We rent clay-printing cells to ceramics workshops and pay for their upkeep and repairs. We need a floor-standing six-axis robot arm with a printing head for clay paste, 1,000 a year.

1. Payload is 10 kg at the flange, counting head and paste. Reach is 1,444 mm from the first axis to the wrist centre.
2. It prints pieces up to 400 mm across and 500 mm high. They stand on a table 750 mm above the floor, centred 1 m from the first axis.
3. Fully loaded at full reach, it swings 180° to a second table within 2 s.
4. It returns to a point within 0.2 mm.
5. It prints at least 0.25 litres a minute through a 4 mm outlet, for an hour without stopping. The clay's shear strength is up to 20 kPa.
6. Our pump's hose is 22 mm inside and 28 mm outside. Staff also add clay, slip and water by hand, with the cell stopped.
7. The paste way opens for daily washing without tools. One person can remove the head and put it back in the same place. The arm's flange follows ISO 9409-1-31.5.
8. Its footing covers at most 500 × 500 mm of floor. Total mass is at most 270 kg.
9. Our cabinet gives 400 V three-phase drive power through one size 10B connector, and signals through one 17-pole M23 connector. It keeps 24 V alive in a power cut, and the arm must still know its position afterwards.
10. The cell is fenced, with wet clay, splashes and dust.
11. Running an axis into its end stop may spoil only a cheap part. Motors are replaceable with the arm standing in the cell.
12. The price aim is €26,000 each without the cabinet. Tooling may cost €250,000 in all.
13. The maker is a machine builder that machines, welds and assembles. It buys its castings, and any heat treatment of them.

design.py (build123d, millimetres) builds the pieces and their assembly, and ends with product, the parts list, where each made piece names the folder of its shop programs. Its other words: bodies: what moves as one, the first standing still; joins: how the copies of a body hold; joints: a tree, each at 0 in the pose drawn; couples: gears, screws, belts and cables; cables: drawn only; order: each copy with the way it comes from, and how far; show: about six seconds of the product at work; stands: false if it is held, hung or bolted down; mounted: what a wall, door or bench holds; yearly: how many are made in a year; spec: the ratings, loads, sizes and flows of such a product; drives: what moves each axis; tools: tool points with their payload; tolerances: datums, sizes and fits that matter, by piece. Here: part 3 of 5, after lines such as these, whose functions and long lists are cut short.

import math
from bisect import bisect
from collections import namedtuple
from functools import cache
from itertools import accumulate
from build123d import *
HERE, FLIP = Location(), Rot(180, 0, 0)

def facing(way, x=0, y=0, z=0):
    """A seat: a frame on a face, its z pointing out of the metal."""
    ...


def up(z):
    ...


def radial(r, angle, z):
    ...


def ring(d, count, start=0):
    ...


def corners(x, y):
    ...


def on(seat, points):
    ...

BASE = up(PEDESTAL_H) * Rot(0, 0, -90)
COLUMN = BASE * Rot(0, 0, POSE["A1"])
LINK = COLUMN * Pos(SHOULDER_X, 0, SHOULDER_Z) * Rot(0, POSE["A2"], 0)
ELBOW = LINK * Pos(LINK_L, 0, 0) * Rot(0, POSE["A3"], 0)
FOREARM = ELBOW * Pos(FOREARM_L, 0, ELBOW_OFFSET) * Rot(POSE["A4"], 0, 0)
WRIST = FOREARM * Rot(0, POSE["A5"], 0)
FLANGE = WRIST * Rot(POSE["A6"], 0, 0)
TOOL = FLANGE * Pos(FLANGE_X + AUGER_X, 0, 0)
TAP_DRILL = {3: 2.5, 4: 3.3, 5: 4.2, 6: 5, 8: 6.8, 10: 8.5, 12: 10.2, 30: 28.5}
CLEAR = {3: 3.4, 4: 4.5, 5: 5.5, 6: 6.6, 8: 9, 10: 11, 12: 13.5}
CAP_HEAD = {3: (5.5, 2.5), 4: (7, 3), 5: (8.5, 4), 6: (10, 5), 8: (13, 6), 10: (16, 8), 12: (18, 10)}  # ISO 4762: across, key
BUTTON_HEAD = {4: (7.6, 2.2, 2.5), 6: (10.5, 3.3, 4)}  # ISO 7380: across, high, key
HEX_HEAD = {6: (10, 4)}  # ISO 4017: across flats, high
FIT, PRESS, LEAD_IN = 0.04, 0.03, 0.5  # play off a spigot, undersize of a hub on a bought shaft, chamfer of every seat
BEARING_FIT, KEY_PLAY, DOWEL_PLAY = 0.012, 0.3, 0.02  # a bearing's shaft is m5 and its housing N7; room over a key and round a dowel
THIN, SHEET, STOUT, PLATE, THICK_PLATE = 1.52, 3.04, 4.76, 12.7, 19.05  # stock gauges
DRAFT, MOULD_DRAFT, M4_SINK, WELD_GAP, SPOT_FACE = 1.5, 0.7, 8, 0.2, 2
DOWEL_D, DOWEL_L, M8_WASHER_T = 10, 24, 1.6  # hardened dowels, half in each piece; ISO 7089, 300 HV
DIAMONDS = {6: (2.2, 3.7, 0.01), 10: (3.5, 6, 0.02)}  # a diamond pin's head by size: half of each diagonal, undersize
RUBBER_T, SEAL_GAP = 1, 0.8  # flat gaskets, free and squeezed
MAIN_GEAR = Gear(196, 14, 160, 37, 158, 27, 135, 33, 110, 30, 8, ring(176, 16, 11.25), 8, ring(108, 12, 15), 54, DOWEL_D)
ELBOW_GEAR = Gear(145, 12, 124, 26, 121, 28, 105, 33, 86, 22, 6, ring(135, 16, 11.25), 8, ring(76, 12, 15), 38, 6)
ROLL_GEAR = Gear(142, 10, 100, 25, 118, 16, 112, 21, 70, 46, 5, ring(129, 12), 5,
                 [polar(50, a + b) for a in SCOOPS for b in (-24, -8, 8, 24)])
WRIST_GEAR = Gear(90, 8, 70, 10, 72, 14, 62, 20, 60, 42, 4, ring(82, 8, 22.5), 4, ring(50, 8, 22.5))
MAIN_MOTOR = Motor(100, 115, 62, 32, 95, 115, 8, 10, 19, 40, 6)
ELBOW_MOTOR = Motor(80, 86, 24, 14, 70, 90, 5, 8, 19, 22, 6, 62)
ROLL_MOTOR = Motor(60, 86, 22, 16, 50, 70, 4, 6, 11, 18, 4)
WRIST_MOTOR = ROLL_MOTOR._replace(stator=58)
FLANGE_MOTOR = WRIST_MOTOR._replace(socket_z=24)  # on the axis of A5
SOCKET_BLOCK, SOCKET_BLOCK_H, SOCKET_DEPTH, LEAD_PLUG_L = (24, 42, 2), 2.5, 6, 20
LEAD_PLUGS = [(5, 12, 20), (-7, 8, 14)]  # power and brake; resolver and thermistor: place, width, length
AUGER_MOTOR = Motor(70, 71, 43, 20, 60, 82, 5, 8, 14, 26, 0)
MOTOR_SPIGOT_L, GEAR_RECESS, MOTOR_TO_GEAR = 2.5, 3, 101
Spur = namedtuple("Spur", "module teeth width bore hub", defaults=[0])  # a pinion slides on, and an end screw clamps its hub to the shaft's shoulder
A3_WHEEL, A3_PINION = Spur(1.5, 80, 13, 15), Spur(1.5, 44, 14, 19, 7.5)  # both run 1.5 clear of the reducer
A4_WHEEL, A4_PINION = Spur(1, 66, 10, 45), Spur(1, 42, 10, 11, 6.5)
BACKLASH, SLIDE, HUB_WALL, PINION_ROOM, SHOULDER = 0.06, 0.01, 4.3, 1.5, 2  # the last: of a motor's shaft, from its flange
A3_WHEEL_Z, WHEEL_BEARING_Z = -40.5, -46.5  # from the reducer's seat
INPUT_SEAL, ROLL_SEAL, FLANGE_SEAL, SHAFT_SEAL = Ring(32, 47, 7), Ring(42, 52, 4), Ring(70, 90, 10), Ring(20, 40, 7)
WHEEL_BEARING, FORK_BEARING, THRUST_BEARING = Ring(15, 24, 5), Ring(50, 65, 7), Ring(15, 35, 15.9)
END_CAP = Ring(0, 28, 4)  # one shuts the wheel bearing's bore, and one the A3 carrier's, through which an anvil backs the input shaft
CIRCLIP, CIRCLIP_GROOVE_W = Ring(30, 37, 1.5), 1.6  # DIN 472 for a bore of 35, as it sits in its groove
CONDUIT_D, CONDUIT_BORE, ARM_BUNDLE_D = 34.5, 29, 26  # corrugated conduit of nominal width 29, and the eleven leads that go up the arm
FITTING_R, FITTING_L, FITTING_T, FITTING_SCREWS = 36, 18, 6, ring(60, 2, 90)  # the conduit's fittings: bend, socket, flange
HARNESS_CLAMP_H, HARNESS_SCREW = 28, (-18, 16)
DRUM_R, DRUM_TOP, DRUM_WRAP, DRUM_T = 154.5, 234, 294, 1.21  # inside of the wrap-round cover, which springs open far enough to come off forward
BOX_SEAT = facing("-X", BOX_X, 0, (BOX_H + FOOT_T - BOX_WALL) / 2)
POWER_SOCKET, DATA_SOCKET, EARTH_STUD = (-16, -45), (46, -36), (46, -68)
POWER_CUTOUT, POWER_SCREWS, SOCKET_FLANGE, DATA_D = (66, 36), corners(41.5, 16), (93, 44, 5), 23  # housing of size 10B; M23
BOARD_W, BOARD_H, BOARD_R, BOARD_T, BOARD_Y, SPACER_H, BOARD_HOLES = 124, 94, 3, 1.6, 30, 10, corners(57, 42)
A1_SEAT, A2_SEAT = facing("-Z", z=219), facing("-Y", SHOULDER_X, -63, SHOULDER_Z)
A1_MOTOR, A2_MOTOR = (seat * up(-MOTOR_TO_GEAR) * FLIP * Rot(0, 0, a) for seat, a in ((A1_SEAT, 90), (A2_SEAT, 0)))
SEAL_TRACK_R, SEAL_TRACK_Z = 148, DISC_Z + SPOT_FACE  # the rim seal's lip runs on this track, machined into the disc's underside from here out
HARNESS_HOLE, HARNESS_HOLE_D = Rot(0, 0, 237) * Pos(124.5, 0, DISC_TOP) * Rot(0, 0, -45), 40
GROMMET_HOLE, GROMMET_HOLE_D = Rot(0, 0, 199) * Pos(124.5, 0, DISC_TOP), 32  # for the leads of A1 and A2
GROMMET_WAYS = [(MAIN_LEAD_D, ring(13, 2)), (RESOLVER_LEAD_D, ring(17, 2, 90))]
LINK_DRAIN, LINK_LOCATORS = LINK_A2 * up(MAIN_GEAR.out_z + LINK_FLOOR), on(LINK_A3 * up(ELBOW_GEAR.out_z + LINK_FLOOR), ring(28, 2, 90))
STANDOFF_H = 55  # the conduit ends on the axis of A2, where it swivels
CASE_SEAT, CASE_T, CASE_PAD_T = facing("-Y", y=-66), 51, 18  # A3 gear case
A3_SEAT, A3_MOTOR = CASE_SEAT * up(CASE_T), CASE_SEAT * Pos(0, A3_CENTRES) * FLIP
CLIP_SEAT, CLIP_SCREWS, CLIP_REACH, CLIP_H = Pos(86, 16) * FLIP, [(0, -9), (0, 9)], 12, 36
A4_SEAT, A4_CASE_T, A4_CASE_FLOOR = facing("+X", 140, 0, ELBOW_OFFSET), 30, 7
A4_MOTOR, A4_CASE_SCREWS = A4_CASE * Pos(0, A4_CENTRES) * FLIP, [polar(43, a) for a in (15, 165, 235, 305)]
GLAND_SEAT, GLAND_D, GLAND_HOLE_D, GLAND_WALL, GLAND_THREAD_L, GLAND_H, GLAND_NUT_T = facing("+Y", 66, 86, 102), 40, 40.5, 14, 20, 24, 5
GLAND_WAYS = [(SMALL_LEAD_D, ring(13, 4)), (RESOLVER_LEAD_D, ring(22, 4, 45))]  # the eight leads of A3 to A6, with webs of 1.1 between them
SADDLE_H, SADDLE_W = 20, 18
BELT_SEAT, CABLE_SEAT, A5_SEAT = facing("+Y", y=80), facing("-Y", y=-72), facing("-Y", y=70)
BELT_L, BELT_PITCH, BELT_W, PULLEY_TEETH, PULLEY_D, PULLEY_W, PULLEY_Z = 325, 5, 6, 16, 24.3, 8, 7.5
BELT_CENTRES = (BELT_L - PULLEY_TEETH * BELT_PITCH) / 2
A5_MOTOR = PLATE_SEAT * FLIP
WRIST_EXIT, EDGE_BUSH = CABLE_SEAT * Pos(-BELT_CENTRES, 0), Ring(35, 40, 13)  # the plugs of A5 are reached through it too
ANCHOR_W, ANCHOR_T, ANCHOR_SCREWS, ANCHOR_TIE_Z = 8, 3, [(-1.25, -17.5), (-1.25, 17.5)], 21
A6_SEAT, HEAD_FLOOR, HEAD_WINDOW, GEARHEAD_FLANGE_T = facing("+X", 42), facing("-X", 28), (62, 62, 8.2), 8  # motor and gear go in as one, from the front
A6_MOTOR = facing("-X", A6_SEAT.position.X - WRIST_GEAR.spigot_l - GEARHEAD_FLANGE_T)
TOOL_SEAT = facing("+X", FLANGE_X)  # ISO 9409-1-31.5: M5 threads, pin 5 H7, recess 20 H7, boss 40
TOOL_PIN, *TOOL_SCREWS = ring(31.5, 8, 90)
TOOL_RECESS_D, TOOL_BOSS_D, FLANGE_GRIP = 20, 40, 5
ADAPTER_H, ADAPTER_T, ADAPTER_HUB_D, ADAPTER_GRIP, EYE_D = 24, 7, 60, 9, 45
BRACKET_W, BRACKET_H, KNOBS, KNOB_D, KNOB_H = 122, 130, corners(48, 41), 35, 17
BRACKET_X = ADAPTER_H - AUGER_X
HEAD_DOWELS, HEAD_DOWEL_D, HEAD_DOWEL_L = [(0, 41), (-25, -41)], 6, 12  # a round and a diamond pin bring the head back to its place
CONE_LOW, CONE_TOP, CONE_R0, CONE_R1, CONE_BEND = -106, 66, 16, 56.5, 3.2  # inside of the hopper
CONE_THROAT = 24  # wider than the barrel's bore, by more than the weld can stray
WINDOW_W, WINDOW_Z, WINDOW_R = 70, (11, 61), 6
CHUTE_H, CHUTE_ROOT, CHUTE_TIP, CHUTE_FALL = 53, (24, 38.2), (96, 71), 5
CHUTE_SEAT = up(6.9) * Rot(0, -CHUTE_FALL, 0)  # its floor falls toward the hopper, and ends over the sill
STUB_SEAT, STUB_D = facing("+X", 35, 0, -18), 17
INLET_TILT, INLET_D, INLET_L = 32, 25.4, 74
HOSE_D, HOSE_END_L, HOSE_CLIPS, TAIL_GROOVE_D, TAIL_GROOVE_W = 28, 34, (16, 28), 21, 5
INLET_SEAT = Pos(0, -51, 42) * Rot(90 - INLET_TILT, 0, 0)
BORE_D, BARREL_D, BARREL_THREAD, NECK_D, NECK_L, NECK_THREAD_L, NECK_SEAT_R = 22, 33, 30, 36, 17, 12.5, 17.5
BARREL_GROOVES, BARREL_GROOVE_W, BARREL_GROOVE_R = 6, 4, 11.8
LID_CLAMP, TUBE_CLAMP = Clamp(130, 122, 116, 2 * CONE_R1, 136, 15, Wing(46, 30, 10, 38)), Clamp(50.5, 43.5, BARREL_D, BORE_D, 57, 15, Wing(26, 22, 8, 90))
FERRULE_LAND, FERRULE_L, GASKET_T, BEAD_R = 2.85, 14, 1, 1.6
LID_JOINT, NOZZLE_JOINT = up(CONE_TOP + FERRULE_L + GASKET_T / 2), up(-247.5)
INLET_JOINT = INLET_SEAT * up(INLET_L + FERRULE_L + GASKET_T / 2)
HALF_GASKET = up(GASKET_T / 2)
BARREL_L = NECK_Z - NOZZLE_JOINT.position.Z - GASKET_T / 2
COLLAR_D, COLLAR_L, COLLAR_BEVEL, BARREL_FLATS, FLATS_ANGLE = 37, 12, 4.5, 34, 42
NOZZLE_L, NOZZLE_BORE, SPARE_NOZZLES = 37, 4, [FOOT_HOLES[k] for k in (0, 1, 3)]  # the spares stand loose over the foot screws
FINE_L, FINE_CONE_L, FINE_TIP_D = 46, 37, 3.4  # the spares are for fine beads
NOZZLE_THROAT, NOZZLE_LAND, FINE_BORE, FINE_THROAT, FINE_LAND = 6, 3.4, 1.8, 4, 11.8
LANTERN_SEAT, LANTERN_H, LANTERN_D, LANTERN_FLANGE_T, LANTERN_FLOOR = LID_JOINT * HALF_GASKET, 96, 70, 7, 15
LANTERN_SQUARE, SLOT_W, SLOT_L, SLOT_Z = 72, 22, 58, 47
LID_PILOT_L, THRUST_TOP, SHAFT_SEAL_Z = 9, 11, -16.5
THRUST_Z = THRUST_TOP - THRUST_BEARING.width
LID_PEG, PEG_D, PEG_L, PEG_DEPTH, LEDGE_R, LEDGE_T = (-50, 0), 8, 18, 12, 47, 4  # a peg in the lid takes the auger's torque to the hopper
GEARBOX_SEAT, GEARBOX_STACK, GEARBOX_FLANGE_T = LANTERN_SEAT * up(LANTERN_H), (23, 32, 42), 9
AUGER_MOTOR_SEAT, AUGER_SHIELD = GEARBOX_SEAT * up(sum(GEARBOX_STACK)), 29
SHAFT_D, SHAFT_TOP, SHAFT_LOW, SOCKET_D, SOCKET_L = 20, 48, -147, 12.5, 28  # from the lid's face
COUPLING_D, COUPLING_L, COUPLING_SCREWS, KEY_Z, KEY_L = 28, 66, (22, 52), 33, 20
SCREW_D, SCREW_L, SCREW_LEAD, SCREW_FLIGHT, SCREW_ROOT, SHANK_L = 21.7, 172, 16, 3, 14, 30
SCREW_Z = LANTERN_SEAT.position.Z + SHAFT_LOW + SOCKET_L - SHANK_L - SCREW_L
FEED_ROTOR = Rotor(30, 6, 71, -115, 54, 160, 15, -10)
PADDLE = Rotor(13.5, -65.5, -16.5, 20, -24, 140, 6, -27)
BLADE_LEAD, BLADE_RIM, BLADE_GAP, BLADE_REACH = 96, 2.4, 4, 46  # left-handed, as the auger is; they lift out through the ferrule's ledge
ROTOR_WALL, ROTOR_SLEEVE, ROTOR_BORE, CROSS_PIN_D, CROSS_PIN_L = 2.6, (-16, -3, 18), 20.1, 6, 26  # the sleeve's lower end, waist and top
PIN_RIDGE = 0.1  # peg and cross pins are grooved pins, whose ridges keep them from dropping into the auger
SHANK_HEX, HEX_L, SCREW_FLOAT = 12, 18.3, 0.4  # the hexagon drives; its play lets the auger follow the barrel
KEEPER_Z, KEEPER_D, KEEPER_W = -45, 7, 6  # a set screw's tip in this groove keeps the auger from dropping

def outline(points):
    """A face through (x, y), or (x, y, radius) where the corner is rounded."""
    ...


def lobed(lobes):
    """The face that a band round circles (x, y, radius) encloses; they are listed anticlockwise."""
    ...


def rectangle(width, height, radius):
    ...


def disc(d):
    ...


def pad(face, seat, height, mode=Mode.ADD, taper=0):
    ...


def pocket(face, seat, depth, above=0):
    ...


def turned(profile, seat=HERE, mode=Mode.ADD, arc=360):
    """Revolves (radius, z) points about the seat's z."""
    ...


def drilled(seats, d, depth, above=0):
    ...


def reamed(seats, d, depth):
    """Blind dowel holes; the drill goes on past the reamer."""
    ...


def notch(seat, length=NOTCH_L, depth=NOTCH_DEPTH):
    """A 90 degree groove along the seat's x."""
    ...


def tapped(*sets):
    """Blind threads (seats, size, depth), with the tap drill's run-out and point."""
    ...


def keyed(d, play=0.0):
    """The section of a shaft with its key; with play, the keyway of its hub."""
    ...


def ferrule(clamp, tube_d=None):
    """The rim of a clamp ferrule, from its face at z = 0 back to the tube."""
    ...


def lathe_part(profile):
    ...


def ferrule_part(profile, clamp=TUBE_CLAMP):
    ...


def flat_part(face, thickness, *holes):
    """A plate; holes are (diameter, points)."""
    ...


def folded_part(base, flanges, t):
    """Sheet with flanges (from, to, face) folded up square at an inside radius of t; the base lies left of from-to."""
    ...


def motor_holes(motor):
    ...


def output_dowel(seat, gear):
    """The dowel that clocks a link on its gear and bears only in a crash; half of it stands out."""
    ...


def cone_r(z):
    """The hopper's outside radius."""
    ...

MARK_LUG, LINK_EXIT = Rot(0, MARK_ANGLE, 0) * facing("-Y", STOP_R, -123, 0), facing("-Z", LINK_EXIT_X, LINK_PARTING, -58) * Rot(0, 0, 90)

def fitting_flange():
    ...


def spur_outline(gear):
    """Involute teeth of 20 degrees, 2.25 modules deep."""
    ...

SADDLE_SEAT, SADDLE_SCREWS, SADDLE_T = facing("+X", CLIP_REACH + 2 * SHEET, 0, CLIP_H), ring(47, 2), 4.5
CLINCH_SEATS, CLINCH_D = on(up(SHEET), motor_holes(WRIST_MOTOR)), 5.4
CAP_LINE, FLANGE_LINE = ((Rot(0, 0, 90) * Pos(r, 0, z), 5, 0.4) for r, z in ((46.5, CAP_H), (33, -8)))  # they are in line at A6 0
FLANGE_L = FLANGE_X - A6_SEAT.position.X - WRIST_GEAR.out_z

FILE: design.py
TOOL_FLANGE = [(0, -FLANGE_L), (WRIST_GEAR.out_d / 2, -FLANGE_L), (WRIST_GEAR.out_d / 2, -20.5), (31.5, -21), (34, -21),
               (FLANGE_SEAL.bore / 2, -19), (FLANGE_SEAL.bore / 2, -8.5), (34.5, -8), (TOOL_BOSS_D / 2, -8), (TOOL_BOSS_D / 2, -LEAD_IN),
               (19.5, 0), (10.5, 0), (TOOL_RECESS_D / 2, -LEAD_IN), (TOOL_RECESS_D / 2, -6), (0, -6)]
TOOL_THREADS, TOOL_PIN_HOLE = (on(HERE, TOOL_SCREWS), 5, 9), ([Pos(*TOOL_PIN)], 5, 6)


def make_tool_flange():
    with BuildPart() as part:
        turned(TOOL_FLANGE)
        seats = on(up(FLANGE_GRIP - FLANGE_L), WRIST_GEAR.out_holes)
        drilled(seats, CLEAR[4], FLANGE_GRIP)
        drilled(seats, M4_SINK, 0, above=6)
        tapped(TOOL_THREADS)
        reamed(*TOOL_PIN_HOLE)
        notch(*FLANGE_LINE)
    return part.part


# ---- Extruder
ADAPTER_PLATE, ADAPTER_SPIGOT_L = (BRACKET_W, BRACKET_H + 4, 6), 3

ADAPTER_PIN_HOLE = [Pos(*TOOL_PIN, ADAPTER_GRIP)], 5 + DOWEL_PLAY, ADAPTER_GRIP
ADAPTER_DOWEL_HOLES, BRACKET_DOWEL_HOLES = (on(up(ADAPTER_H), HEAD_DOWELS), HEAD_DOWEL_D, ADAPTER_T), (on(up(SHEET), HEAD_DOWELS), HEAD_DOWEL_D + DOWEL_PLAY, SHEET)


def make_adapter():
    spigot, end, hub = (TOOL_RECESS_D - FIT) / 2, -ADAPTER_SPIGOT_L, ADAPTER_HUB_D / 2
    with BuildPart() as part:
        turned([(0, end), (spigot - LEAD_IN, end), (spigot, end + LEAD_IN), (spigot, 0), (hub, 0), (hub, ADAPTER_H), (0, ADAPTER_H)])
        pad(rectangle(*ADAPTER_PLATE), up(ADAPTER_H), -ADAPTER_T)
        drilled([up(ADAPTER_H)], EYE_D, ADAPTER_H - ADAPTER_GRIP)
        drilled(on(up(ADAPTER_GRIP), TOOL_SCREWS), CLEAR[5], ADAPTER_GRIP)
        drilled(*ADAPTER_PIN_HOLE)
        drilled(*ADAPTER_DOWEL_HOLES)
        drilled(on(up(ADAPTER_H), KNOBS), 6, ADAPTER_T)
    return part.part


def hopper_bracket_blank():
    """A plate with a shelf at top and bottom, each cut to the hopper's round."""
    half, edge, axis = BRACKET_W / 2, BRACKET_H / 2 - 2 * SHEET, -BRACKET_X - 2 * SHEET
    base = outline(corners(half, edge)) - [disc(EYE_D), *(Pos(*p) * disc(CLEAR[6]) for p in KNOBS)]
    shelves = []
    for z, tip in ((BRACKET_H / 2, 52), (SHEET - BRACKET_H / 2, 29)):
        r = cone_r(z) + 0.1
        reach = axis - math.sqrt(r * r - (tip - 4) ** 2)
        shelf = outline([(0, 0), (BRACKET_W, 0), (BRACKET_W, 12), (half + tip, reach), (half - tip, reach), (0, 12)])
        shelves.append(shelf - Pos(half, axis) * disc(2 * r))
    return base, [((half, edge), (-half, edge), shelves[0]), ((-half, -edge), (half, -edge), shelves[1])], SHEET


def make_hopper_bracket():
    with BuildPart() as part:
        add(folded_part(*hopper_bracket_blank()))
        drilled(*BRACKET_DOWEL_HOLES)
    return part.part


def make_gusset():
    return flat_part(outline([(4, 0), (44, 0), (44, 2), (2, 36), (0, 36), (0, 4)]), SHEET)


WINDOW_SEAT, WINDOW = facing("+X", z=sum(WINDOW_Z) / 2), (WINDOW_W, WINDOW_Z[1] - WINDOW_Z[0], WINDOW_R)


def make_hopper_cone():
    with BuildPart() as part:
        turned([(CONE_THROAT / 2, CONE_LOW), (CONE_R0, CONE_LOW, CONE_BEND), (CONE_R1, CONE_TOP), (cone_r(CONE_TOP), CONE_TOP),
                (cone_r(CONE_LOW - THIN), CONE_LOW - THIN, CONE_BEND + THIN), (CONE_THROAT / 2, CONE_LOW - THIN)])
        pad(rectangle(*WINDOW), WINDOW_SEAT, 70, Mode.SUBTRACT)
        drilled([STUB_SEAT], STUB_D + WELD_GAP, 6, above=12)
        drilled([INLET_SEAT], INLET_D + WELD_GAP, 20, above=20)
    return part.part


HOPPER_FERRULE = [(CONE_R1 + LEAD_IN, 0), *ferrule(LID_CLAMP), (LID_CLAMP.tube_d / 2, FERRULE_L), (LEDGE_R, FERRULE_L), (LEDGE_R, FERRULE_L - LEDGE_T),
                  (CONE_R1, FERRULE_L - LEDGE_T), (CONE_R1, LEAD_IN)]
NECK_BORE_R = TAP_DRILL[BARREL_THREAD] / 2  # bored and tapped after welding, in line with the lid's seat
HOPPER_NECK = [(BARREL_THREAD / 2, 0), (NECK_D / 2, 0), (NECK_D / 2, NECK_L), (NECK_SEAT_R, NECK_L), (NECK_BORE_R, NECK_L - NECK_SEAT_R + NECK_BORE_R),
               (NECK_BORE_R, NECK_THREAD_L), (BARREL_THREAD / 2, NECK_THREAD_L)]
INLET_FERRULE = [(BORE_D / 2, 0), *ferrule(TUBE_CLAMP, INLET_D), (INLET_D / 2, FERRULE_L), (BORE_D / 2, FERRULE_L)]
SIDE_STUB = [(0, 0), (STUB_D / 2, 0), (STUB_D / 2, 16.5), (8, 17), (6, 17), (6, 3), (0, 3)]
HOSE_TAIL = [(9, 0), *ferrule(TUBE_CLAMP, 26), (13, 12), (11.2, 12), (11.2, 39), (10.2, 42), (9, 42)]
COLLAR = [(BARREL_D / 2, BARREL_L - COLLAR_L), (COLLAR_D / 2, BARREL_L - COLLAR_L + COLLAR_BEVEL), (COLLAR_D / 2, BARREL_L - COLLAR_BEVEL), (16.9, BARREL_L)]
BARREL_SPIGOT = [(r, BARREL_L + z) for r, z in ((13.8, 0), (13.8, 3), (BARREL_THREAD / 2, 3), (BARREL_THREAD / 2, 10), (14, 11), (14, 14))]
BARREL = [(BORE_D / 2, 0), *ferrule(TUBE_CLAMP), *COLLAR, *BARREL_SPIGOT, (BORE_D / 2 + LEAD_IN, BARREL_L + 14), (BORE_D / 2, BARREL_L + 13.5)]
FLAT_SEATS = [radial(BARREL_FLATS / 2, FLATS_ANGLE + turn, BARREL_L - COLLAR_L / 2) for turn in (0, 180)]
NOZZLE = [(BORE_D / 2, 0), *ferrule(TUBE_CLAMP), (BARREL_D / 2, 8), (4, 25), (4, NOZZLE_L), (NOZZLE_BORE / 2, NOZZLE_L),
          (NOZZLE_BORE / 2, NOZZLE_L - NOZZLE_LAND), (NOZZLE_THROAT / 2, NOZZLE_L - NOZZLE_LAND - 0.6), (NOZZLE_THROAT / 2, 18)]
FINE_NOZZLE = [*NOZZLE[:5], (FINE_TIP_D / 2, FINE_CONE_L), (FINE_TIP_D / 2, FINE_L), (FINE_BORE / 2, FINE_L),
               (FINE_BORE / 2, FINE_L - FINE_LAND), (FINE_THROAT / 2, FINE_L - FINE_LAND - 0.66), (FINE_THROAT / 2, 25.2), (4, 24), (4, 23)]


def peg_notch():
    return lobed([(LID_PEG[0] + x, 0, PEG_D / 2 + 0.15) for x in (0, 8)])


def make_hopper_ferrule():
    with BuildPart() as part:
        add(ferrule_part(HOPPER_FERRULE, LID_CLAMP))
        pocket(peg_notch(), up(FERRULE_L), LEDGE_T)
    return part.part


def make_hopper_neck():
    return lathe_part(HOPPER_NECK)


def make_inlet_ferrule():
    return ferrule_part(INLET_FERRULE)


def make_side_stub():
    return lathe_part(SIDE_STUB)


def make_hose_tail():
    with BuildPart() as part:
        add(ferrule_part(HOSE_TAIL))
        for z in HOSE_CLIPS:  # the clips draw the hose into these grooves
            pad(disc(HOSE_D) - disc(TAIL_GROOVE_D), up(z + 2), TAIL_GROOVE_W, Mode.SUBTRACT)
    return part.part


def make_nozzle():
    return ferrule_part(NOZZLE)


def make_fine_nozzle():
    return ferrule_part(FINE_NOZZLE)


def make_barrel():
    with BuildPart() as part:
        add(ferrule_part(BARREL))
        with BuildSketch():
            with PolarLocations(BARREL_GROOVE_R, BARREL_GROOVES):
                Rectangle(2, BARREL_GROOVE_W, align=(Align.MAX, Align.CENTER))
        extrude(amount=BARREL[-2][1], mode=Mode.SUBTRACT)
        for seat in FLAT_SEATS:  # spanner flats
            pad(outline(corners(12, COLLAR_L / 2)), seat, 5, Mode.SUBTRACT)
    return part.part


INLET_ROOT, INLET_MITRE, INLET_WALL = -2, 45, 1.6


def make_inlet_tube():
    with BuildPart() as part:
        pad(disc(INLET_D) - disc(INLET_D - 2 * INLET_WALL), up(-20), INLET_L + 20)
        split(bisect_by=Plane(up(INLET_ROOT) * Rot(INLET_MITRE, 0, 0)))
    return part.part


def chute_blank():
    """A flared tray round the hopper's window, down which clay, slip and water go to the feed rotor."""
    (x0, y0), (x1, y1) = CHUTE_ROOT, CHUTE_TIP
    along, length, high = (Vector(x1, y1) - Vector(x0, y0)).normalized(), math.dist(CHUTE_ROOT, CHUTE_TIP), CHUTE_H - 2 * THIN
    root = Vector(x0, y0, 2 * THIN) + Vector(-along.Y, along.X) * THIN

    def meets(start, ahead):
        """How far ahead of start the hopper's skin lies."""
        run = 30
        for _ in range(20):
            spot = (CHUTE_SEAT * Pos(start + ahead * run)).position
            run += cone_r(spot.Z) + WELD_GAP / 2 - math.hypot(spot.X, spot.Y)
        return run

    lip = Edge.make_three_point_arc(*((meets(Vector(0, y, THIN), Vector(1, 0)), y) for y in (-y0, 0, y0)))
    base = outline([(x0, -y0), (x1, -y1), (x1, y1), (x0, y0)]) - Pos(lip.arc_center) * disc(2 * lip.radius)
    seam = [(max(meets(root + Vector(0, 0, v), along), 0), v) for v in (high, 2 * high / 3, high / 3, 3)]
    wall = [(0, 0), (length, 0), (length + 4, high, 5), *seam]
    other = [(length - u, *rest) for u, *rest in wall]
    return base, [((x0, -y0), (x1, -y1), outline(wall)), ((x1, y1), (x0, y0), outline(other))], THIN


def make_chute():
    return folded_part(*chute_blank())


LID_PILOT, THRUST_SEAT_R = CONE_R1 - 0.1, (THRUST_BEARING.d - BEARING_FIT) / 2
LID_UNDERSIDE = [(25, SHAFT_SEAL_Z), (25, -LID_PILOT_L), (LID_PILOT - 1, -LID_PILOT_L), (LID_PILOT, 1 - LID_PILOT_L), (LID_PILOT, 0)]
LID_SEATS = [(SHAFT_SEAL.d / 2 + LEAD_IN, SHAFT_SEAL_Z), (SHAFT_SEAL.d / 2, SHAFT_SEAL_Z + LEAD_IN), (SHAFT_SEAL.d / 2, SHAFT_SEAL_Z + SHAFT_SEAL.width),
             (18, SHAFT_SEAL_Z + SHAFT_SEAL.width), (THRUST_SEAT_R, SHAFT_SEAL_Z + SHAFT_SEAL.width + LEAD_IN), (THRUST_SEAT_R, THRUST_TOP), (15, THRUST_TOP)]
COUPLING_ROOM = [(30.5, LANTERN_H), (AUGER_MOTOR.spigot_d / 2, LANTERN_H - LEAD_IN), (AUGER_MOTOR.spigot_d / 2, LANTERN_FLOOR), (15, LANTERN_FLOOR)]
LID_TOP, LANTERN_FLANGE_R, PEG_HOLE = 12, 48, ([Pos(*LID_PEG, -LID_PILOT_L) * FLIP], PEG_D, PEG_DEPTH)
LANTERN = [*LID_UNDERSIDE, *ferrule(LID_CLAMP), (LID_CLAMP.tube_d / 2, LID_TOP), (LANTERN_D / 2, LID_TOP), (LANTERN_D / 2, LANTERN_H - LANTERN_FLANGE_T),
           (LANTERN_FLANGE_R, LANTERN_H - LANTERN_FLANGE_T), (LANTERN_FLANGE_R, LANTERN_H), *COUPLING_ROOM, *LID_SEATS[::-1]]


def make_coupling_housing():
    with BuildPart() as part:
        add(ferrule_part(LANTERN, LID_CLAMP))
        drilled([up(THRUST_Z)], CIRCLIP.d, CIRCLIP_GROOVE_W)
        reamed(*PEG_HOLE)
        pocket(disc(120) - outline(corners(LANTERN_SQUARE / 2, LANTERN_SQUARE / 2)), up(LANTERN_H), LANTERN_FLANGE_T)
        drilled(on(up(LANTERN_H), motor_holes(AUGER_MOTOR)), 5, LANTERN_FLANGE_T)
        with BuildSketch(Plane.XZ, Plane.YZ):
            with Locations((0, SLOT_Z)):
                SlotOverall(SLOT_L, SLOT_W, rotation=90)
        extrude(amount=LANTERN_D, both=True, mode=Mode.SUBTRACT)
    return part.part


DRIVE_SHAFT = [(0, SHAFT_LOW + SOCKET_L), (SOCKET_D / 2, SHAFT_LOW + SOCKET_L), (SOCKET_D / 2, SHAFT_LOW + 1), (SOCKET_D / 2 + 1, SHAFT_LOW),
               (SHAFT_D / 2 - 1, SHAFT_LOW), (SHAFT_D / 2, SHAFT_LOW + 1), (SHAFT_D / 2, THRUST_Z - 1.5), (SHAFT_D / 2 - 0.4, THRUST_Z),
               ((THRUST_BEARING.bore + BEARING_FIT) / 2, THRUST_Z), ((THRUST_BEARING.bore + BEARING_FIT) / 2, THRUST_TOP),
               (7.48, THRUST_TOP + 1), (7.48, SHAFT_TOP - LEAD_IN), (7, SHAFT_TOP), (0, SHAFT_TOP)]
KEEPER_SEAT, *ROTOR_PINS = (facing("+X", SHAFT_D / 2, 0, z - LANTERN_SEAT.position.Z) for z in (KEEPER_Z, FEED_ROTOR.pin_z, PADDLE.pin_z))
KEY_SEAT = facing("+X", 4.5, 0, KEY_Z)


def key_outline():
    return lobed([(0, side * (KEY_L - 5) / 2, 2.5) for side in (1, -1)])


def make_drive_shaft():
    with BuildPart() as part:
        turned(DRIVE_SHAFT, Rot(0, 0, 90))
        pad(hexagon(SHANK_HEX + SCREW_FLOAT), up(SHAFT_LOW), HEX_L, Mode.SUBTRACT)
        drilled(ROTOR_PINS, CROSS_PIN_D, SHAFT_D)
        drilled([KEEPER_SEAT], 5, SHAFT_D / 2)
        pad(key_outline(), KEY_SEAT, 5, Mode.SUBTRACT)
    return part.part


COUPLING = [(8, 0), (10.5, 0), (10.5, 1), (COUPLING_D / 2, 6), (COUPLING_D / 2, COUPLING_L - 1), (13, COUPLING_L), (8, COUPLING_L),
            (7.5, COUPLING_L - LEAD_IN), (7.5, LEAD_IN)]
COUPLING_SEATS = [facing("+Y", 0, COUPLING_D / 2, z) for z in COUPLING_SCREWS]


def make_coupling():
    with BuildPart() as part:
        turned(COUPLING)
        pad(keyed(15, KEY_PLAY), HERE, COUPLING_L, Mode.SUBTRACT)
        drilled(COUPLING_SEATS, 5, COUPLING_D / 2)
    return part.part


SHANK_TOP, KEEPER_ENDS = SCREW_L + SHANK_L, [KEEPER_Z - SCREW_Z + side * KEEPER_W / 2 for side in (-1, 1)]
SHANK_HEAD = [(5.5, KEEPER_ENDS[1]), (5.5, SHANK_TOP - LEAD_IN), (5, SHANK_TOP)]


def make_auger():
    """One left-hand flight, which sweeps 2.8 cm3 down for each clockwise turn, seen from above."""
    space = outline([(4, SCREW_FLIGHT), (12, SCREW_FLIGHT), (12, SCREW_LEAD), (4, SCREW_LEAD)])
    groove = Solid.sweep(Plane.XZ * space, Wire([Edge.make_helix(SCREW_LEAD, SCREW_LEAD, 8, lefthand=True)]), is_frenet=True)
    with BuildPart() as part:
        pad(disc(SCREW_D), Rot(0, 0, -130), SCREW_L)
        add([up(turn * SCREW_LEAD) * groove for turn in range(-1, SCREW_L // SCREW_LEAD + 2)], mode=Mode.SUBTRACT)
        turned([(0, 0), (SCREW_ROOT / 2, 0), (SCREW_ROOT / 2, SCREW_L), (KEEPER_D / 2, SCREW_L), (KEEPER_D / 2, KEEPER_ENDS[1]), *SHANK_HEAD, (0, SHANK_TOP)],
               Rot(0, 0, -45))
        pad(hexagon(SHANK_HEX), up(SCREW_L), KEEPER_ENDS[0] - SCREW_L)
    return part.part


def drafted(height):
    return height * math.tan(math.radians(MOULD_DRAFT))


def blade_stations(rotor, past=0):
    """Along a blade and past its ends: a radial plane at the height of the rim, and the rim's radius."""
    turns = [k * (rotor.arc + 2 * past) / 8 - past for k in range(9)]
    heights = [rotor.z - turn * BLADE_LEAD / 360 for turn in turns]
    return [(Rot(0, 0, rotor.start + turn) * facing("-Y", z=z), min(cone_r(z) - THIN - BLADE_GAP, BLADE_REACH)) for turn, z in zip(turns, heights)]


def under_blades(rotor):
    """All that lies under the mould's parting line, which runs down each blade and climbs between them."""
    inner, outer, floor = rotor.hub_r - 2.1, BLADE_REACH + 40, rotor.low - 60
    sections = [seat * outline([(inner, 0.45 * rotor.flare), (rim - 1, 0), (outer, 0), *((r, floor - seat.position.Z) for r in (outer, inner))]).outer_wire()
                for seat, rim in blade_stations(rotor, (180 - rotor.arc) / 4)]
    slope, climb = Solid.make_loft(sections), Solid.make_loft([sections[-1], Rot(0, 0, 180) * sections[0]])
    return slope + [climb, Rot(0, 0, 180) * slope, Rot(0, 0, 180) * climb]


def bladed_hub(rotor):
    """A solid hub, drafted both ways from the parting line, with two helical blades."""
    hub, low, top, root, half = rotor.hub_r, rotor.low, rotor.top, rotor.hub_r - 1.6, BLADE_RIM / 2
    sections = []
    for seat, rim in blade_stations(rotor):
        back = Edge.make_three_point_arc((rim, half), ((rim + root) / 2, half + 0.27 * rotor.flare), (root, rotor.flare))
        heel, toe = Vector(hub - 0.4, 0.6 * rotor.flare - 3.8), Vector(rim, -half)
        blend = Edge.make_bezier((root, heel.Y - 3), heel, heel + (toe - heel).normalized() * 2.5)
        straight = [((root, rotor.flare), blend @ 0), (blend @ 1, toe), (toe, (rim, half))]
        sections.append(seat * Wire([back, blend, *(Edge.make_line(*ends) for ends in straight)]))
    with BuildPart() as part:
        turned([(hub - 1.3, low), (hub + drafted(top - low), low), (hub, top), (hub - 1.3, top)], Rot(0, 0, rotor.start + 75))
        add(under_blades(rotor), mode=Mode.SUBTRACT)
        turned([(0, low), (hub - 0.1 - drafted(top - low), low), (hub - 0.1, top), (0, top)], Rot(0, 0, rotor.start + 75))
        with PolarLocations(0, 2):
            add(Solid.make_loft(sections))
    return part.part


@cache
def feed_rotor_moulding():
    """A hollow drum that turns behind the window, close under the lid. Its blades take the clay from chute and hose, and press it down the cone."""
    (end, waist, crown), sleeve, low, top = ROTOR_SLEEVE, PADDLE.hub_r, FEED_ROTOR.low, FEED_ROTOR.top
    foot, mouth, floor = FEED_ROTOR.hub_r - 2, FEED_ROTOR.hub_r - ROTOR_WALL, 1.15 * ROTOR_WALL
    with BuildPart() as part:
        add(bladed_hub(FEED_ROTOR))
        turned([(0, end), (sleeve - drafted(waist - end), end), (sleeve, waist, 2), (foot, low), (0, low)])
        turned([(0, crown), (sleeve - 1 - drafted(crown - waist), crown), (sleeve - 1, waist + floor - 0.6, 1.5), (mouth - drafted(top - low), low + floor - 0.8, 2),
                (mouth, top), (0, top)], mode=Mode.SUBTRACT)
    return part.part


def cross_hole(rotor):
    return [facing("+X", PADDLE.hub_r + 1, 0, rotor.pin_z)], CROSS_PIN_D + 0.1, 2 * PADDLE.hub_r + 2


def pinned(moulding, rotor):
    with BuildPart() as part:
        add(moulding)
        drilled([up(rotor.top)], ROTOR_BORE, 100)
        drilled(*cross_hole(rotor))
    return part.part


def make_feed_rotor():
    return pinned(feed_rotor_moulding(), FEED_ROTOR)


KEEPER_ACCESS = [facing("+X", PADDLE.hub_r + 1, 0, KEEPER_Z)], 6, 10


def make_paddle():
    """It carries the feed rotor's blades on down to the auger."""
    with BuildPart() as part:
        add(pinned(bladed_hub(PADDLE), PADDLE))
        drilled(*KEEPER_ACCESS)
    return part.part


# ---- Bought gears: case, output and input; bearings, discs and teeth inside them stay undrawn
CORD, SEAL_WASHER_T, INPUT_GRIP = 2, 1, 48


def hexagon(across):
    return outline(ring(across / math.cos(math.pi / 6), 6))


def gear_case(gear):
    spigot, nose, rim = ((d - FIT) / 2 for d in (gear.spigot_d, gear.nose_d, gear.flange_d))
    core, out, rear, t = gear.core_d / 2 + 0.03, gear.out_d / 2 + 0.03, -gear.spigot_l, gear.flange_t
    groove = [(spigot, -7), (spigot - 1.6, -7), (spigot - 1.6, -4.3), (spigot, -4.3)] if gear in (MAIN_GEAR, ELBOW_GEAR) else []
    with BuildPart() as part:
        turned([(core, rear), (spigot - LEAD_IN, rear), (spigot, rear + LEAD_IN), *groove, (spigot, 0), (rim, 0), (rim, t - 1), (rim - 1, t),
                (nose, t), (nose, gear.nose_z), (out, gear.nose_z), (out, t), (core, t), (core, 2), (core + 3, 2), (core + 3, -4), (core, -4)])
        drilled(on(up(t), gear.case_holes), CLEAR[gear.case_m], t)
        if gear is ROLL_GEAR:
            drilled(ROLL_REAR_HOLES, 4, 15)
            pad(disc(78.7) - disc(73.3), up(rear), 1.6, Mode.SUBTRACT)
    return part.part


def gearhead_case():
    """The A6 gear's case ends in a flange for its motor."""
    with BuildPart() as part:
        add(gear_case(WRIST_GEAR))
        pad(motor_flange(WRIST_MOTOR) - disc(WRIST_MOTOR.spigot_d), GEARHEAD_FACE, -GEARHEAD_FLANGE_T)
        drilled(*GEARHEAD_THREADS)
    return part.part


ROLL_REAR_HOLES = [Pos(*p, -ROLL_GEAR.spigot_l) * FLIP for p in A4_CASE_SCREWS]
OUTPUT_THREAD, GEARHEAD_FACE = {8: 15, 5: 10.5, 4: 12}, up(-WRIST_GEAR.spigot_l - GEARHEAD_FLANGE_T) * FLIP
GEARHEAD_THREADS = on(GEARHEAD_FACE, motor_holes(WRIST_MOTOR)), WRIST_MOTOR.m, GEARHEAD_FLANGE_T


def gear_output(gear):
    core, out, rear, t, bore = gear.core_d / 2, (gear.out_d - FIT) / 2, 1 - gear.spigot_l, gear.flange_t + 0.05, gear.bore / 2
    front = {MAIN_GEAR.bore: [(46.3, gear.out_z), (46.3, gear.out_z - 1.6), (43.6, gear.out_z - 1.6), (43.6, gear.out_z), (bore, gear.out_z)],
             ELBOW_GEAR.bore: [(END_CAP.d / 2, gear.out_z), (END_CAP.d / 2, gear.out_z - END_CAP.width), (bore, gear.out_z - END_CAP.width)],
             ROLL_GEAR.bore: [(bore, gear.out_z), (bore, -6), (30, -6), (30, -16), (bore, -16)]
             }.get(gear.bore, [(0, gear.out_z), (0, gear.nose_z - 2), (bore, gear.nose_z - 2)])
    with BuildPart() as part:
        turned([(bore, rear), (core, rear), (core, -3.95), (core + 3, -3.95), (core + 3, 1.95), (core, 1.95), (core, t), (out, t),
                (out, gear.out_z - LEAD_IN), (out - LEAD_IN, gear.out_z), *front])
        drilled(on(up(gear.out_z), gear.out_holes), gear.out_m, OUTPUT_THREAD[gear.out_m])
        if gear.dowel_d:
            drilled([output_dowel(HERE, gear)], gear.dowel_d, DOWEL_L / 2)
    return part.part


def main_input():
    with BuildPart() as part:
        turned([(0, -3), (INPUT_SEAL.bore / 2, -3), (INPUT_SEAL.bore / 2, -60), (14, -66), (14, -102), (0, -102)])
        pad(spur_outline(Spur(1.5, 16, 0, 0)), up(-102), -18)
        pocket(keyed(MAIN_MOTOR.shaft_d + 0.02, KEY_PLAY), HERE, MAIN_MOTOR.shaft_l)
        drilled([HERE], CLEAR[6], 50)
        drilled([up(-INPUT_GRIP)], 11, 80)
    return part.part


def elbow_input():
    end, crank, front = (WHEEL_BEARING.bore + BEARING_FIT) / 2, ELBOW_GEAR.bore / 2 - 0.03, ELBOW_GEAR.nose_z - 2.1
    shoulder = A3_WHEEL_Z + A3_WHEEL.width
    with BuildPart() as part:
        turned([(0, WHEEL_BEARING_Z), (end, WHEEL_BEARING_Z), (end, shoulder), (crank, shoulder), (crank, front), (0, front)])
        pad(keyed(A3_WHEEL.bore), up(A3_WHEEL_Z), A3_WHEEL.width)
    return part.part


def roll_input():
    with BuildPart() as part:
        pad(disc(ROLL_GEAR.bore - 0.06), up(-34), 53)
        pad(disc(59.94), up(-15.95), 9.9)
        pad(keyed(A4_WHEEL.bore), up(-44), A4_WHEEL.width)
        pad(disc(ROLL_SEAL.bore), up(-44), -4.5)
        drilled([up(20)], 36, 70)
    return part.part


def wrist_input(shaft):
    with BuildPart() as part:
        pad(disc(WRIST_GEAR.bore - 0.06), up(-8), 19.9)
        pad(disc(20), up(-8), -7.5 if shaft else -5)
        if shaft:
            pad(keyed(WRIST_MOTOR.shaft_d), up(-15.5), -10)
        else:
            pocket(keyed(WRIST_MOTOR.shaft_d + SLIDE, KEY_PLAY), HERE, 15)  # the motor's keyed shaft slides in; the gearhead's own bearings locate its input
    return part.part


def gearbox_housing():
    with BuildPart() as part:
        pad(outline(corners(35, 35)) & disc(96), HERE, GEARBOX_FLANGE_T)
        turned([(0, -2.5), (29.98, -2.5), (29.98, 0), (34.5, 0), (34.5, GEARBOX_STACK[0]), (0, GEARBOX_STACK[0])])
        drilled([up(GEARBOX_STACK[0])], 25.06, 30)
        drilled(on(up(GEARBOX_FLANGE_T), motor_holes(AUGER_MOTOR)), CLEAR[5], GEARBOX_FLANGE_T)
    return part.part


def gearbox_adapter():
    with BuildPart() as part:
        pad(rectangle(72, 72, 5), HERE, -25)
        pad(disc(69), HERE, -GEARBOX_STACK[2])
        drilled([HERE], AUGER_MOTOR.spigot_d, 4)
        drilled([HERE], 30.06, GEARBOX_STACK[2])
        drilled(on(HERE, motor_holes(AUGER_MOTOR)), 5, 12)
        drilled([facing("+Y", 10, 36, -14)], 12, 1.5)
    return part.part


def gearbox_carrier():
    with BuildPart() as part:
        pad(keyed(14.98), up(-42), 38)
        turned([(0, -4), (12.5, -4), (12.5, 23.05), (27, 23.05), (27, 54.95), (6, 54.95), (6, 35), (0, 35)])
    return part.part


def gearbox_sun():
    with BuildPart() as part:
        turned([(0, -5), (15, -5), (15, -41.9), (5.5, -41.9), (5.5, -60), (0, -60)])
        pocket(keyed(AUGER_MOTOR.shaft_d - PRESS, KEY_PLAY), HERE, AUGER_MOTOR.shaft_l)
    return part.part


# ---- Bought servos: stator with flange, rotor with keyed shaft, brake, resolver
def fluted(motor, less=0):
    face = outline(corners(motor.side / 2 - less, motor.side / 2 - less)) & disc(motor.circle + 4)
    return face - [Pos(*p) * disc(CAP_HEAD[motor.m][0] + 5) for p in motor_holes(motor)]


def motor_flange(motor):
    return outline(corners(motor.side / 2, motor.side / 2)) & disc(motor.circle + 2.5 * motor.m)


def motor_stator(motor, low=None, high=None):
    with BuildPart() as part:
        pad(motor_flange(motor), HERE, motor.flange_t)
        pad(fluted(motor), HERE, motor.stator)
        spigot = (motor.spigot_d - FIT) / 2
        turned([(0, -MOTOR_SPIGOT_L), (spigot - LEAD_IN, -MOTOR_SPIGOT_L), (spigot, LEAD_IN - MOTOR_SPIGOT_L), (spigot, 0), (0, 0)])
        drilled(on(up(motor.flange_t), motor_holes(motor)), CLEAR[motor.m], motor.flange_t)
        drilled([up(motor.stator)], 0.56 * motor.side + 1, motor.stator - motor.flange_t)
        drilled([up(motor.stator)], motor.shaft_d + 6.06, motor.stator + 3)
        if motor in (ELBOW_MOTOR, ROLL_MOTOR):  # groove of the O-ring that shuts the oil in
            pad(disc(motor.spigot_d + 7) - disc(motor.spigot_d + 1.6), HERE, 1.6, Mode.SUBTRACT)
        if motor.socket_z:
            pad(rectangle(*SOCKET_BLOCK), lead_seat(motor), -SOCKET_BLOCK_H)
            lead_sockets(motor)
        if motor is FLANGE_MOTOR:
            drilled(*ANCHOR_THREADS)
        if motor is AUGER_MOTOR:
            pad(rectangle(20, 34, 3), facing("+Y", 6, 35, motor.stator - 4), 15)
        if low or high:
            split(bisect_by=Plane.XY.offset(low or high), keep=Keep.TOP if low else Keep.BOTTOM)
    return part.part


def motor_rotor(motor):
    journal, drum, end = motor.shaft_d / 2 + 3, 0.28 * motor.side, motor.stator + motor.brake + motor.cap / 2
    with BuildPart() as part:
        turned([(0, -2), (journal, -2), (journal, motor.flange_t + 0.05), (drum, motor.flange_t + 0.05), (drum, motor.stator - 0.05),
                (journal, motor.stator - 0.05), (journal, end), (0, end)])
        pad(keyed(motor.shaft_d), up(-2), 2 - motor.shaft_l)
        if motor.end_m:
            drilled([up(-motor.shaft_l) * FLIP], motor.end_m, 16)
    return part.part


def plug_seats(motor):
    """Where the power plug and the resolver plug enter a large motor's angled sockets."""
    return Pos(0, motor.side / 2 + 16, motor.stator + 30) * FLIP, Pos(-26, motor.side / 2 + 12, motor.stator + motor.brake + 2) * FLIP


MAIN_CASE_SCREWS, ENCODER_SCREWS = corners(46, 25) + corners(25, 46), corners(31, 16)


def case_screws(points, z, length):
    """Heads of the screws that hold a motor together, each in its groove."""
    drilled(on(up(z), points), 8, 0, above=length)
    for seat in on(up(z), points):
        pad(disc(5.5) - hexagon(2.5), seat, 3)


def motor_brake(motor):
    with BuildPart() as part:
        pad(fluted(motor, 0.6), up(motor.stator), motor.brake)
        drilled([up(motor.stator + motor.brake)], motor.shaft_d + 6.06, motor.brake)
        if motor is MAIN_MOTOR:
            pad(lobed([(0, 0, 13), (0, 14, 12)]), plug_seats(motor)[0], -26)
            drilled(plug_seats(motor)[:1], 20, 8)
            case_screws(MAIN_CASE_SCREWS, motor.stator + 5, motor.brake)
    return part.part


def motor_resolver(motor):
    low, r = motor.stator + motor.brake, motor.side / 2 - 1
    with BuildPart() as part:
        turned([(0, low), (r, low), (r, low + motor.cap, motor.cap * (0.2 if motor is MAIN_MOTOR else 0.5)), (0, low + motor.cap)])
        if motor is MAIN_MOTOR:
            pad(fluted(motor, 0.8) & disc(motor.side + 10), up(low), motor.cap - 8)
            case_screws(MAIN_CASE_SCREWS[:4], low + motor.cap - 14, 14)
        if motor is AUGER_MOTOR:
            pad(fluted(motor, 0.8), up(low), 3)
            case_screws(ENCODER_SCREWS, low + 3, motor.cap)
        drilled([up(low) * FLIP], motor.shaft_d + 7, motor.cap / 2 + 1)
        if motor is MAIN_MOTOR:
            pad(lobed([(0, 0, 9), (4, 22, 8)]), plug_seats(motor)[1], -18)
            drilled(plug_seats(motor)[1:], 13, 8)
        elif motor is AUGER_MOTOR:
            pad(rectangle(30, 16, 3), facing("+Y", 8, 20, low + 9), 27)
        elif not motor.socket_z:
            lead_sockets(motor)
    return part.part


def lead_seat(motor):
    """The face of a small motor's two sockets."""
    return facing("+Y", 0, motor.side / 2 + SOCKET_BLOCK_H, motor.socket_z) if motor.socket_z else up(motor.stator + motor.brake + motor.cap)


def lead_sockets(motor):
    for x, wide, long in LEAD_PLUGS:
        pocket(rectangle(wide, long, 1), lead_seat(motor) * Pos(x, 0), SOCKET_DEPTH)


def lead_plug(x, wide, long):
    with BuildPart() as part:
        pad(rectangle(wide + 2 * PRESS, long + 2 * PRESS, 1), Pos(x, 0, -SOCKET_DEPTH), LEAD_PLUG_L)
    return part.part


ANCHOR_THREADS = on(lead_seat(FLANGE_MOTOR), ANCHOR_SCREWS), 3, 6.5


# ---- Other bought parts
def round_plug(d, length, pin_d=0, lead_d=0):
    with BuildPart() as part:
        turned([(0, 0), (d / 2 - 1, 0), (d / 2, 1), (d / 2, 0.62 * length), (d / 2 - 1.5, 0.64 * length), (d / 2 - 1.5, length), (0, length)])
        pad(outline(ring(d + 2, 16)), up(0.36 * length), 0.2 * length)
        pad(hexagon(d - 2), up(0.82 * length), 0.16 * length)
        if pin_d:
            pad(disc(pin_d), HERE, -8)
        else:
            drilled([up(length)], lead_d, length)
    return part.part

def power_socket():
    with BuildPart() as part:
        add(flat_part(rectangle(*SOCKET_FLANGE[:2], 4), SOCKET_FLANGE[2], (CLEAR[4], POWER_SCREWS)))
        pad(rectangle(70, 43, 5), HERE, 24)
        pad(rectangle(POWER_CUTOUT[0] - 1, POWER_CUTOUT[1] - 1, 3), HERE, -20)
        pocket(rectangle(64, 37, 3), up(24), 10)
    return part.part


@cache
def screw(standard):
    kind, size = standard.split(" M")
    m, length = map(int, size.split("x"))
    shank = [(0, -length), (m / 2 - 0.4, -length), (m / 2, 0.4 - length), (m / 2, 0)]
    if kind == "ISO4017":
        with BuildPart() as part:
            turned([*shank, (0, 0)])
            pad(hexagon(HEX_HEAD[m][0]), HERE, HEX_HEAD[m][1])
        return part.part
    if kind == "ISO4762":
        (d, key), high = CAP_HEAD[m], m
        head = [(d / 2, 0), (d / 2, 0.9 * m), (0.45 * d, m)]
    elif kind == "ISO7380":
        d, high, key = BUTTON_HEAD[m]
        head = [(d / 2, 0), (d / 2, 0.15 * high), (0.4 * d, 0.6 * high), (0.23 * d, high)]
    else:
        head, high, key = [], 0, m / 2
    with BuildPart() as part:
        turned([*shank, *head, (0, high)])
        pocket(hexagon(key), up(high), 0.55 * (high or m))
    return part.part


def tube(bore, d, height):
    return lathe_part([(bore / 2, 0), (d / 2, 0), (d / 2, height), (bore / 2, height)])


def bearing_rings(size):
    race, w = (size.bore + size.d) / 4 - 0.6, size.width
    track = [(race, w), (race, 0.7 * w), (race + 1, w / 2), (race, 0.3 * w), (race, 0)]
    return (lathe_part([(size.bore / 2, 0), (size.bore / 2, w), *track]),
            lathe_part([(size.d / 2, 0), (size.d / 2, w), *((r + 0.03, z) for r, z in track)]))


def lip_seal(size):
    lip, rim, w = size.bore / 2 - 0.2, size.d / 2 + 0.1, size.width
    return lathe_part([(lip + 1.2, 0), (rim, 0), (rim, w), (lip + 1.2, w), (lip, 0.6 * w), (lip, 0.4 * w)])


def o_ring(bore):
    with BuildPart() as part:
        Torus((bore + CORD) / 2, CORD / 2)
    return part.part


def pin(d, length):
    return lathe_part([(0, 0), (d / 2 - 0.5, 0), (d / 2, 0.5), (d / 2, length - 0.5), (d / 2 - 0.5, length), (0, length)])


def grooved_pin(d, length, start):
    with BuildPart() as part:
        add(pin(d, length))
        pad(disc(d + PIN_RIDGE), up(start), length / 2)  # the ridges of its three grooves, as a band
    return part.part


def rim_seal():
    """It clips on the base cover's edge; its folded lip is drawn as it lies on the column's track."""
    inner, outer, track = DRUM_R, DRUM_R + DRUM_T, SEAL_TRACK_Z - DRUM_TOP
    return lathe_part([(inner - 1.5, -9), (inner, -9), (inner, 0), (outer, 0), (outer, -9), (outer + 1.5, -9), (outer + 1.5, 6),
                       (inner, 7), (inner - 2.5, 12), (outer + 1, track), (outer - 0.5, track), (inner - 4.5, 12), (inner - 1.5, 6)])


def spacer(m, across, height):
    with BuildPart() as part:
        pad(hexagon(across), HERE, height)
        pad(disc(m), HERE, 2 - 2 * m)
        drilled([up(height)], m, 2 * m + 2)
    return part.part


LUG_T, LUG_REACH, WAVE_WASHER_T = 0.8, 20, 0.5


def clinch_nut():
    return lathe_part([(2, -0.9), (CLINCH_D / 2, -0.9), (CLINCH_D / 2, 0), (3.95, 0), (3.95, 2), (2, 2)])


def ring_lug():
    with BuildPart() as part:
        add(flat_part(lobed([(0, 0, 6), (-12, 0, 2)]), LUG_T, (6.4, [(0, 0)])))
        pad(disc(5), facing("+X", -LUG_REACH, 0, 2.7), 9)
    return part.part


def gland():
    with BuildPart() as part:
        turned([(0, -GLAND_THREAD_L), (GLAND_D / 2, -GLAND_THREAD_L), (GLAND_D / 2, 0), (20.5, 0), (20.5, GLAND_H, 4), (0, GLAND_H)])
        for z, high in ((0, 5), (10, 9)):
            pad(hexagon(43) & disc(47), up(z), high)
        drilled([up(8)], 33, 8 + GLAND_THREAD_L)
        for d, places in GLAND_WAYS:
            drilled(on(up(GLAND_H), places), d, GLAND_H)
    return part.part


def saddle():
    eye = facing("+Y", 0, SADDLE_W / 2, SADDLE_H)
    with BuildPart() as part:
        add(flat_part(rectangle(56, 16, 3), SADDLE_T, (CLEAR[3], SADDLE_SCREWS)))
        pad(disc(CONDUIT_D + 5), eye, -SADDLE_W)
        drilled([eye], CONDUIT_D, SADDLE_W)
    return part.part


def harness_clamp(eyes):
    """Eyes are (diameter, height)."""
    with BuildPart() as part:
        add(flat_part(outline([(-16, -8), (10, -8), (10, 8), (-11, 8), (-11, 23, 5), (-23.5, 23, 5), (-23.5, 14)]), 4, (CLEAR[6], [HARNESS_SCREW])))
        pad(outline(corners(10, 8)), HERE, eyes[-1][1])
        for mode, rim in ((Mode.ADD, 5), (Mode.SUBTRACT, 0)):
            for d, height in eyes:
                pad(disc(d + rim), facing("+Y", 0, -8, height), 16, mode)
    return part.part


FITTING_MOUTH = facing("+X", FITTING_R + FITTING_L, 0, FITTING_R)


def conduit_elbow():
    """A quarter bend from a flange to a socket, in which the conduit can turn."""
    bore, socket = CONDUIT_BORE / 2, CONDUIT_D / 2
    with BuildPart() as part:
        add(flat_part(fitting_flange(), FITTING_T, (CLEAR[6], FITTING_SCREWS), (CONDUIT_BORE + 4, [(0, 0)])))
        revolve(disc(CONDUIT_BORE + 7) - disc(CONDUIT_BORE), axis=Axis((FITTING_R, 0, 0), (0, 1, 0)), revolution_arc=90)
        turned([(bore, -FITTING_L), (socket + 4, -FITTING_L), (socket + 4, 0), (socket, 0), (socket, 2 - FITTING_L), (bore, 2 - FITTING_L)], FITTING_MOUTH)
    return part.part


def conduit_flange():
    with BuildPart() as part:
        add(flat_part(fitting_flange(), FITTING_T, (CLEAR[6], FITTING_SCREWS)))
        pad(disc(CONDUIT_D + 8), HERE, FITTING_L)
        drilled([up(FITTING_L)], CONDUIT_D, FITTING_L)
    return part.part


def cartridge(length):
    """Cap, thread, and the sleeve of the pin, which a spring holds back."""
    return lathe_part([(0, -length), (2.4, -length), (2.4, -6), (3, -6), (3, 0), (6, 0), (6, 4, 2), (0, 4)])


def grommet():
    seat = GROMMET_HOLE_D / 2 + 0.2
    with BuildPart() as part:
        turned([(0, -8), (seat - 1, -8), (seat, -6), (seat, 0), (seat + 3, 0), (seat + 3, 3, 1.5), (0, 3)])
        for d, places in GROMMET_WAYS:
            drilled(on(up(3), places), d, 11)
    return part.part


def edge_bush():
    bore, seat, end = EDGE_BUSH.bore / 2, EDGE_BUSH.d / 2 + 0.2, -EDGE_BUSH.width
    return lathe_part([(bore, end, 1.5), (seat - 0.6, end), (seat, end + 1), (seat, 0), (seat + 2, 0), (seat + 2, 2, 1), (bore, 2, 2)])


def eyebolt():
    with BuildPart() as part:
        turned([(0, -13), (4, -13), (4, 0), (10, 0), (10, 3), (6, 7), (0, 7)])
        with Locations(facing("+X", z=19)):
            Torus(14, 4)
    return part.part


def belt():
    inner, outer = (lobed([(0, 0, r), (-BELT_CENTRES, 0, r)]) for r in (PULLEY_D / 2, PULLEY_D / 2 + 1.6))
    return flat_part(outer - inner, BELT_W)


def clamp_half(clamp, with_screw):
    rim, outer, inner = clamp.ferrule_d / 2, clamp.outer_d / 2, clamp.tube_d / 2 + 1.5
    flank = [(r, GASKET_T / 2 + FERRULE_LAND + (rim - r) * math.tan(math.radians(20))) for r in (rim + 0.6, inner)]
    half = [*flank, (inner, clamp.height / 2), (outer - 1.5, clamp.height / 2), (outer, clamp.height / 2 - 1.5)]
    side = -1 if with_screw else 1
    with BuildPart() as part:
        turned(half + [(r, -z) for r, z in half[::-1]], Rot(0, 0, 90 * side - 88), arc=176)
        for x, reach in ((outer - 2, 15), (2 - outer, -9)):
            pad(outline([(x, side), (x + reach, side), (x + reach, 9 * side, 3), (x, 9 * side)]), up(-6), 12)
        bolt = facing("-Y", outer + 7, 0, 0)
        if with_screw:
            wing = clamp.wing
            turned([(0, -11), (2.5, -11), (2.5, 9), (5, 9), (4.5, wing.reach - wing.r / 2), (0, wing.reach - wing.r / 2)], bolt)
            pad(lobed([(end * (wing.span / 2 - wing.r), 0, wing.r) for end in (1, -1)]), bolt * Rot(0, 0, wing.tilt) * facing("+Y", 0, -2.5, wing.reach), 5)
        else:
            drilled([bolt], 5, 12)
    return part.part


def ferrule_gasket(clamp):
    """Its free thickness: the clamp squeezes it by a fifth. Its beads centre it, and the two ferrules on each other."""
    bore, rim, half = clamp.bore / 2 + 0.2, clamp.ferrule_d / 2, GASKET_T / 0.8 / 2
    with BuildPart() as part:
        turned([(bore, -half), (rim, -half), (rim, half), (bore, half)])
        turned([(clamp.bead_d / 2 + r, z, BEAD_R - 0.1) for r, z in corners(BEAD_R - 0.05, BEAD_R - 0.05 + GASKET_T / 2)])
    return part.part


def circlip():
    return flat_part(disc(CIRCLIP.d) - Pos(0.5, 0) * disc(CIRCLIP.bore) - Pos(CIRCLIP.d / 2, 0) * outline(corners(8, 5)), CIRCLIP.width)


def diamond_pin(d, length, shank_l, oversize, pair):
    """Its head bears only across the line to the round pin, and gives 0.1 to 0.15 each way along it."""
    (x0, y0), (x1, y1) = pair
    along, across, undersize = DIAMONDS[d]
    with BuildPart() as part:
        add([pin(d - undersize, length), pin(d + oversize, shank_l)])
        pad(disc(2 * d) - outline([(along, 0), (0, across), (-along, 0), (0, -across)]),
            up(shank_l) * Rot(0, 0, math.degrees(math.atan2(y1 - y0, x1 - x0))), length, Mode.SUBTRACT)
    return part.part


def star_knob():
    with BuildPart() as part:
        with BuildSketch(Plane.XY.offset(7)) as star:
            Circle(KNOB_D / 2)
            with PolarLocations(KNOB_D / 2 + 3.5, 5):
                Circle(8, mode=Mode.SUBTRACT)
            fillet(star.vertices(), 2.5)
        extrude(amount=KNOB_H - 7)
        fillet(part.edges().group_by(Axis.Z)[-1], 2)
        pad(disc(15), HERE, 7)
        drilled([up(KNOB_H)], 6, KNOB_H)
    return part.part


def hose_clip():
    with BuildPart() as part:
        add(tube(HOSE_D - 0.4, HOSE_D + 1.6, 9))
        pad(disc(8), facing("+Y", HOSE_D / 2 + 4.2, -11, 4.5), 22)
    return part.part


# ---- Where the units stand
A1_GEAR, A2_GEAR, A3_GEAR = COLUMN * A1_SEAT, COLUMN * A2_SEAT, ELBOW * A3_SEAT
A4_GEAR, A5_GEAR, A6_GEAR = ELBOW * A4_SEAT, FOREARM * A5_SEAT, WRIST * A6_SEAT
MAIN_MOTORS = [COLUMN * A1_MOTOR, COLUMN * A2_MOTOR]
A3_STATOR, A4_STATOR, AUGER_STATOR = ELBOW * A3_MOTOR * Rot(0, 0, 90), ELBOW * A4_MOTOR * Rot(0, 0, -90), TOOL * AUGER_MOTOR_SEAT
A5_STATOR, A6_STATOR = FOREARM * A5_MOTOR * Rot(0, 0, 90), WRIST * A6_MOTOR * Rot(0, 0, -90)
LEAD_SEATS = [seat * lead_seat(motor) for seat, motor in ((A3_STATOR, ELBOW_MOTOR), (A4_STATOR, ROLL_MOTOR), (A5_STATOR, WRIST_MOTOR), (A6_STATOR, FLANGE_MOTOR))]
A3_ROTOR, A4_ROTOR = (ELBOW * seat * Rot(0, 0, 90 + 180 / pinion.teeth) for seat, pinion in ((A3_MOTOR, A3_PINION), (A4_MOTOR, A4_PINION)))
A3_INPUT, A4_INPUT = A3_GEAR * Rot(0, 0, 90), A4_GEAR * Rot(0, 0, 90)
PANEL, CASE, LID = BASE * BOX_SEAT * up(SEAL_GAP), ELBOW * CASE_SEAT, TOOL * LANTERN_SEAT
BOARD, EARTH = PANEL * Pos(0, BOARD_Y, -SPACER_H) * FLIP, PANEL * Pos(*EARTH_STUD) * FLIP
ADAPTER, TAIL = FLANGE * TOOL_SEAT, TOOL * INLET_JOINT * HALF_GASKET
LID_RING = TOOL * LID_JOINT * Rot(0, 0, 95)
TUBE_JOINTS = [TOOL * NOZZLE_JOINT * Rot(0, 0, 135), TOOL * INLET_JOINT * Rot(0, 0, -60)]
BRACKET_SEAT, INPUT_SCREWS = CASE * CLIP_SEAT, [seat * up(-INPUT_GRIP) * FLIP for seat in MAIN_MOTORS]
DISC_FITTING, HUB_FITTING, LINK_FITTING = COLUMN * HARNESS_HOLE, LINK * LINK_DRAIN * up(STANDOFF_H), LINK * LINK_EXIT
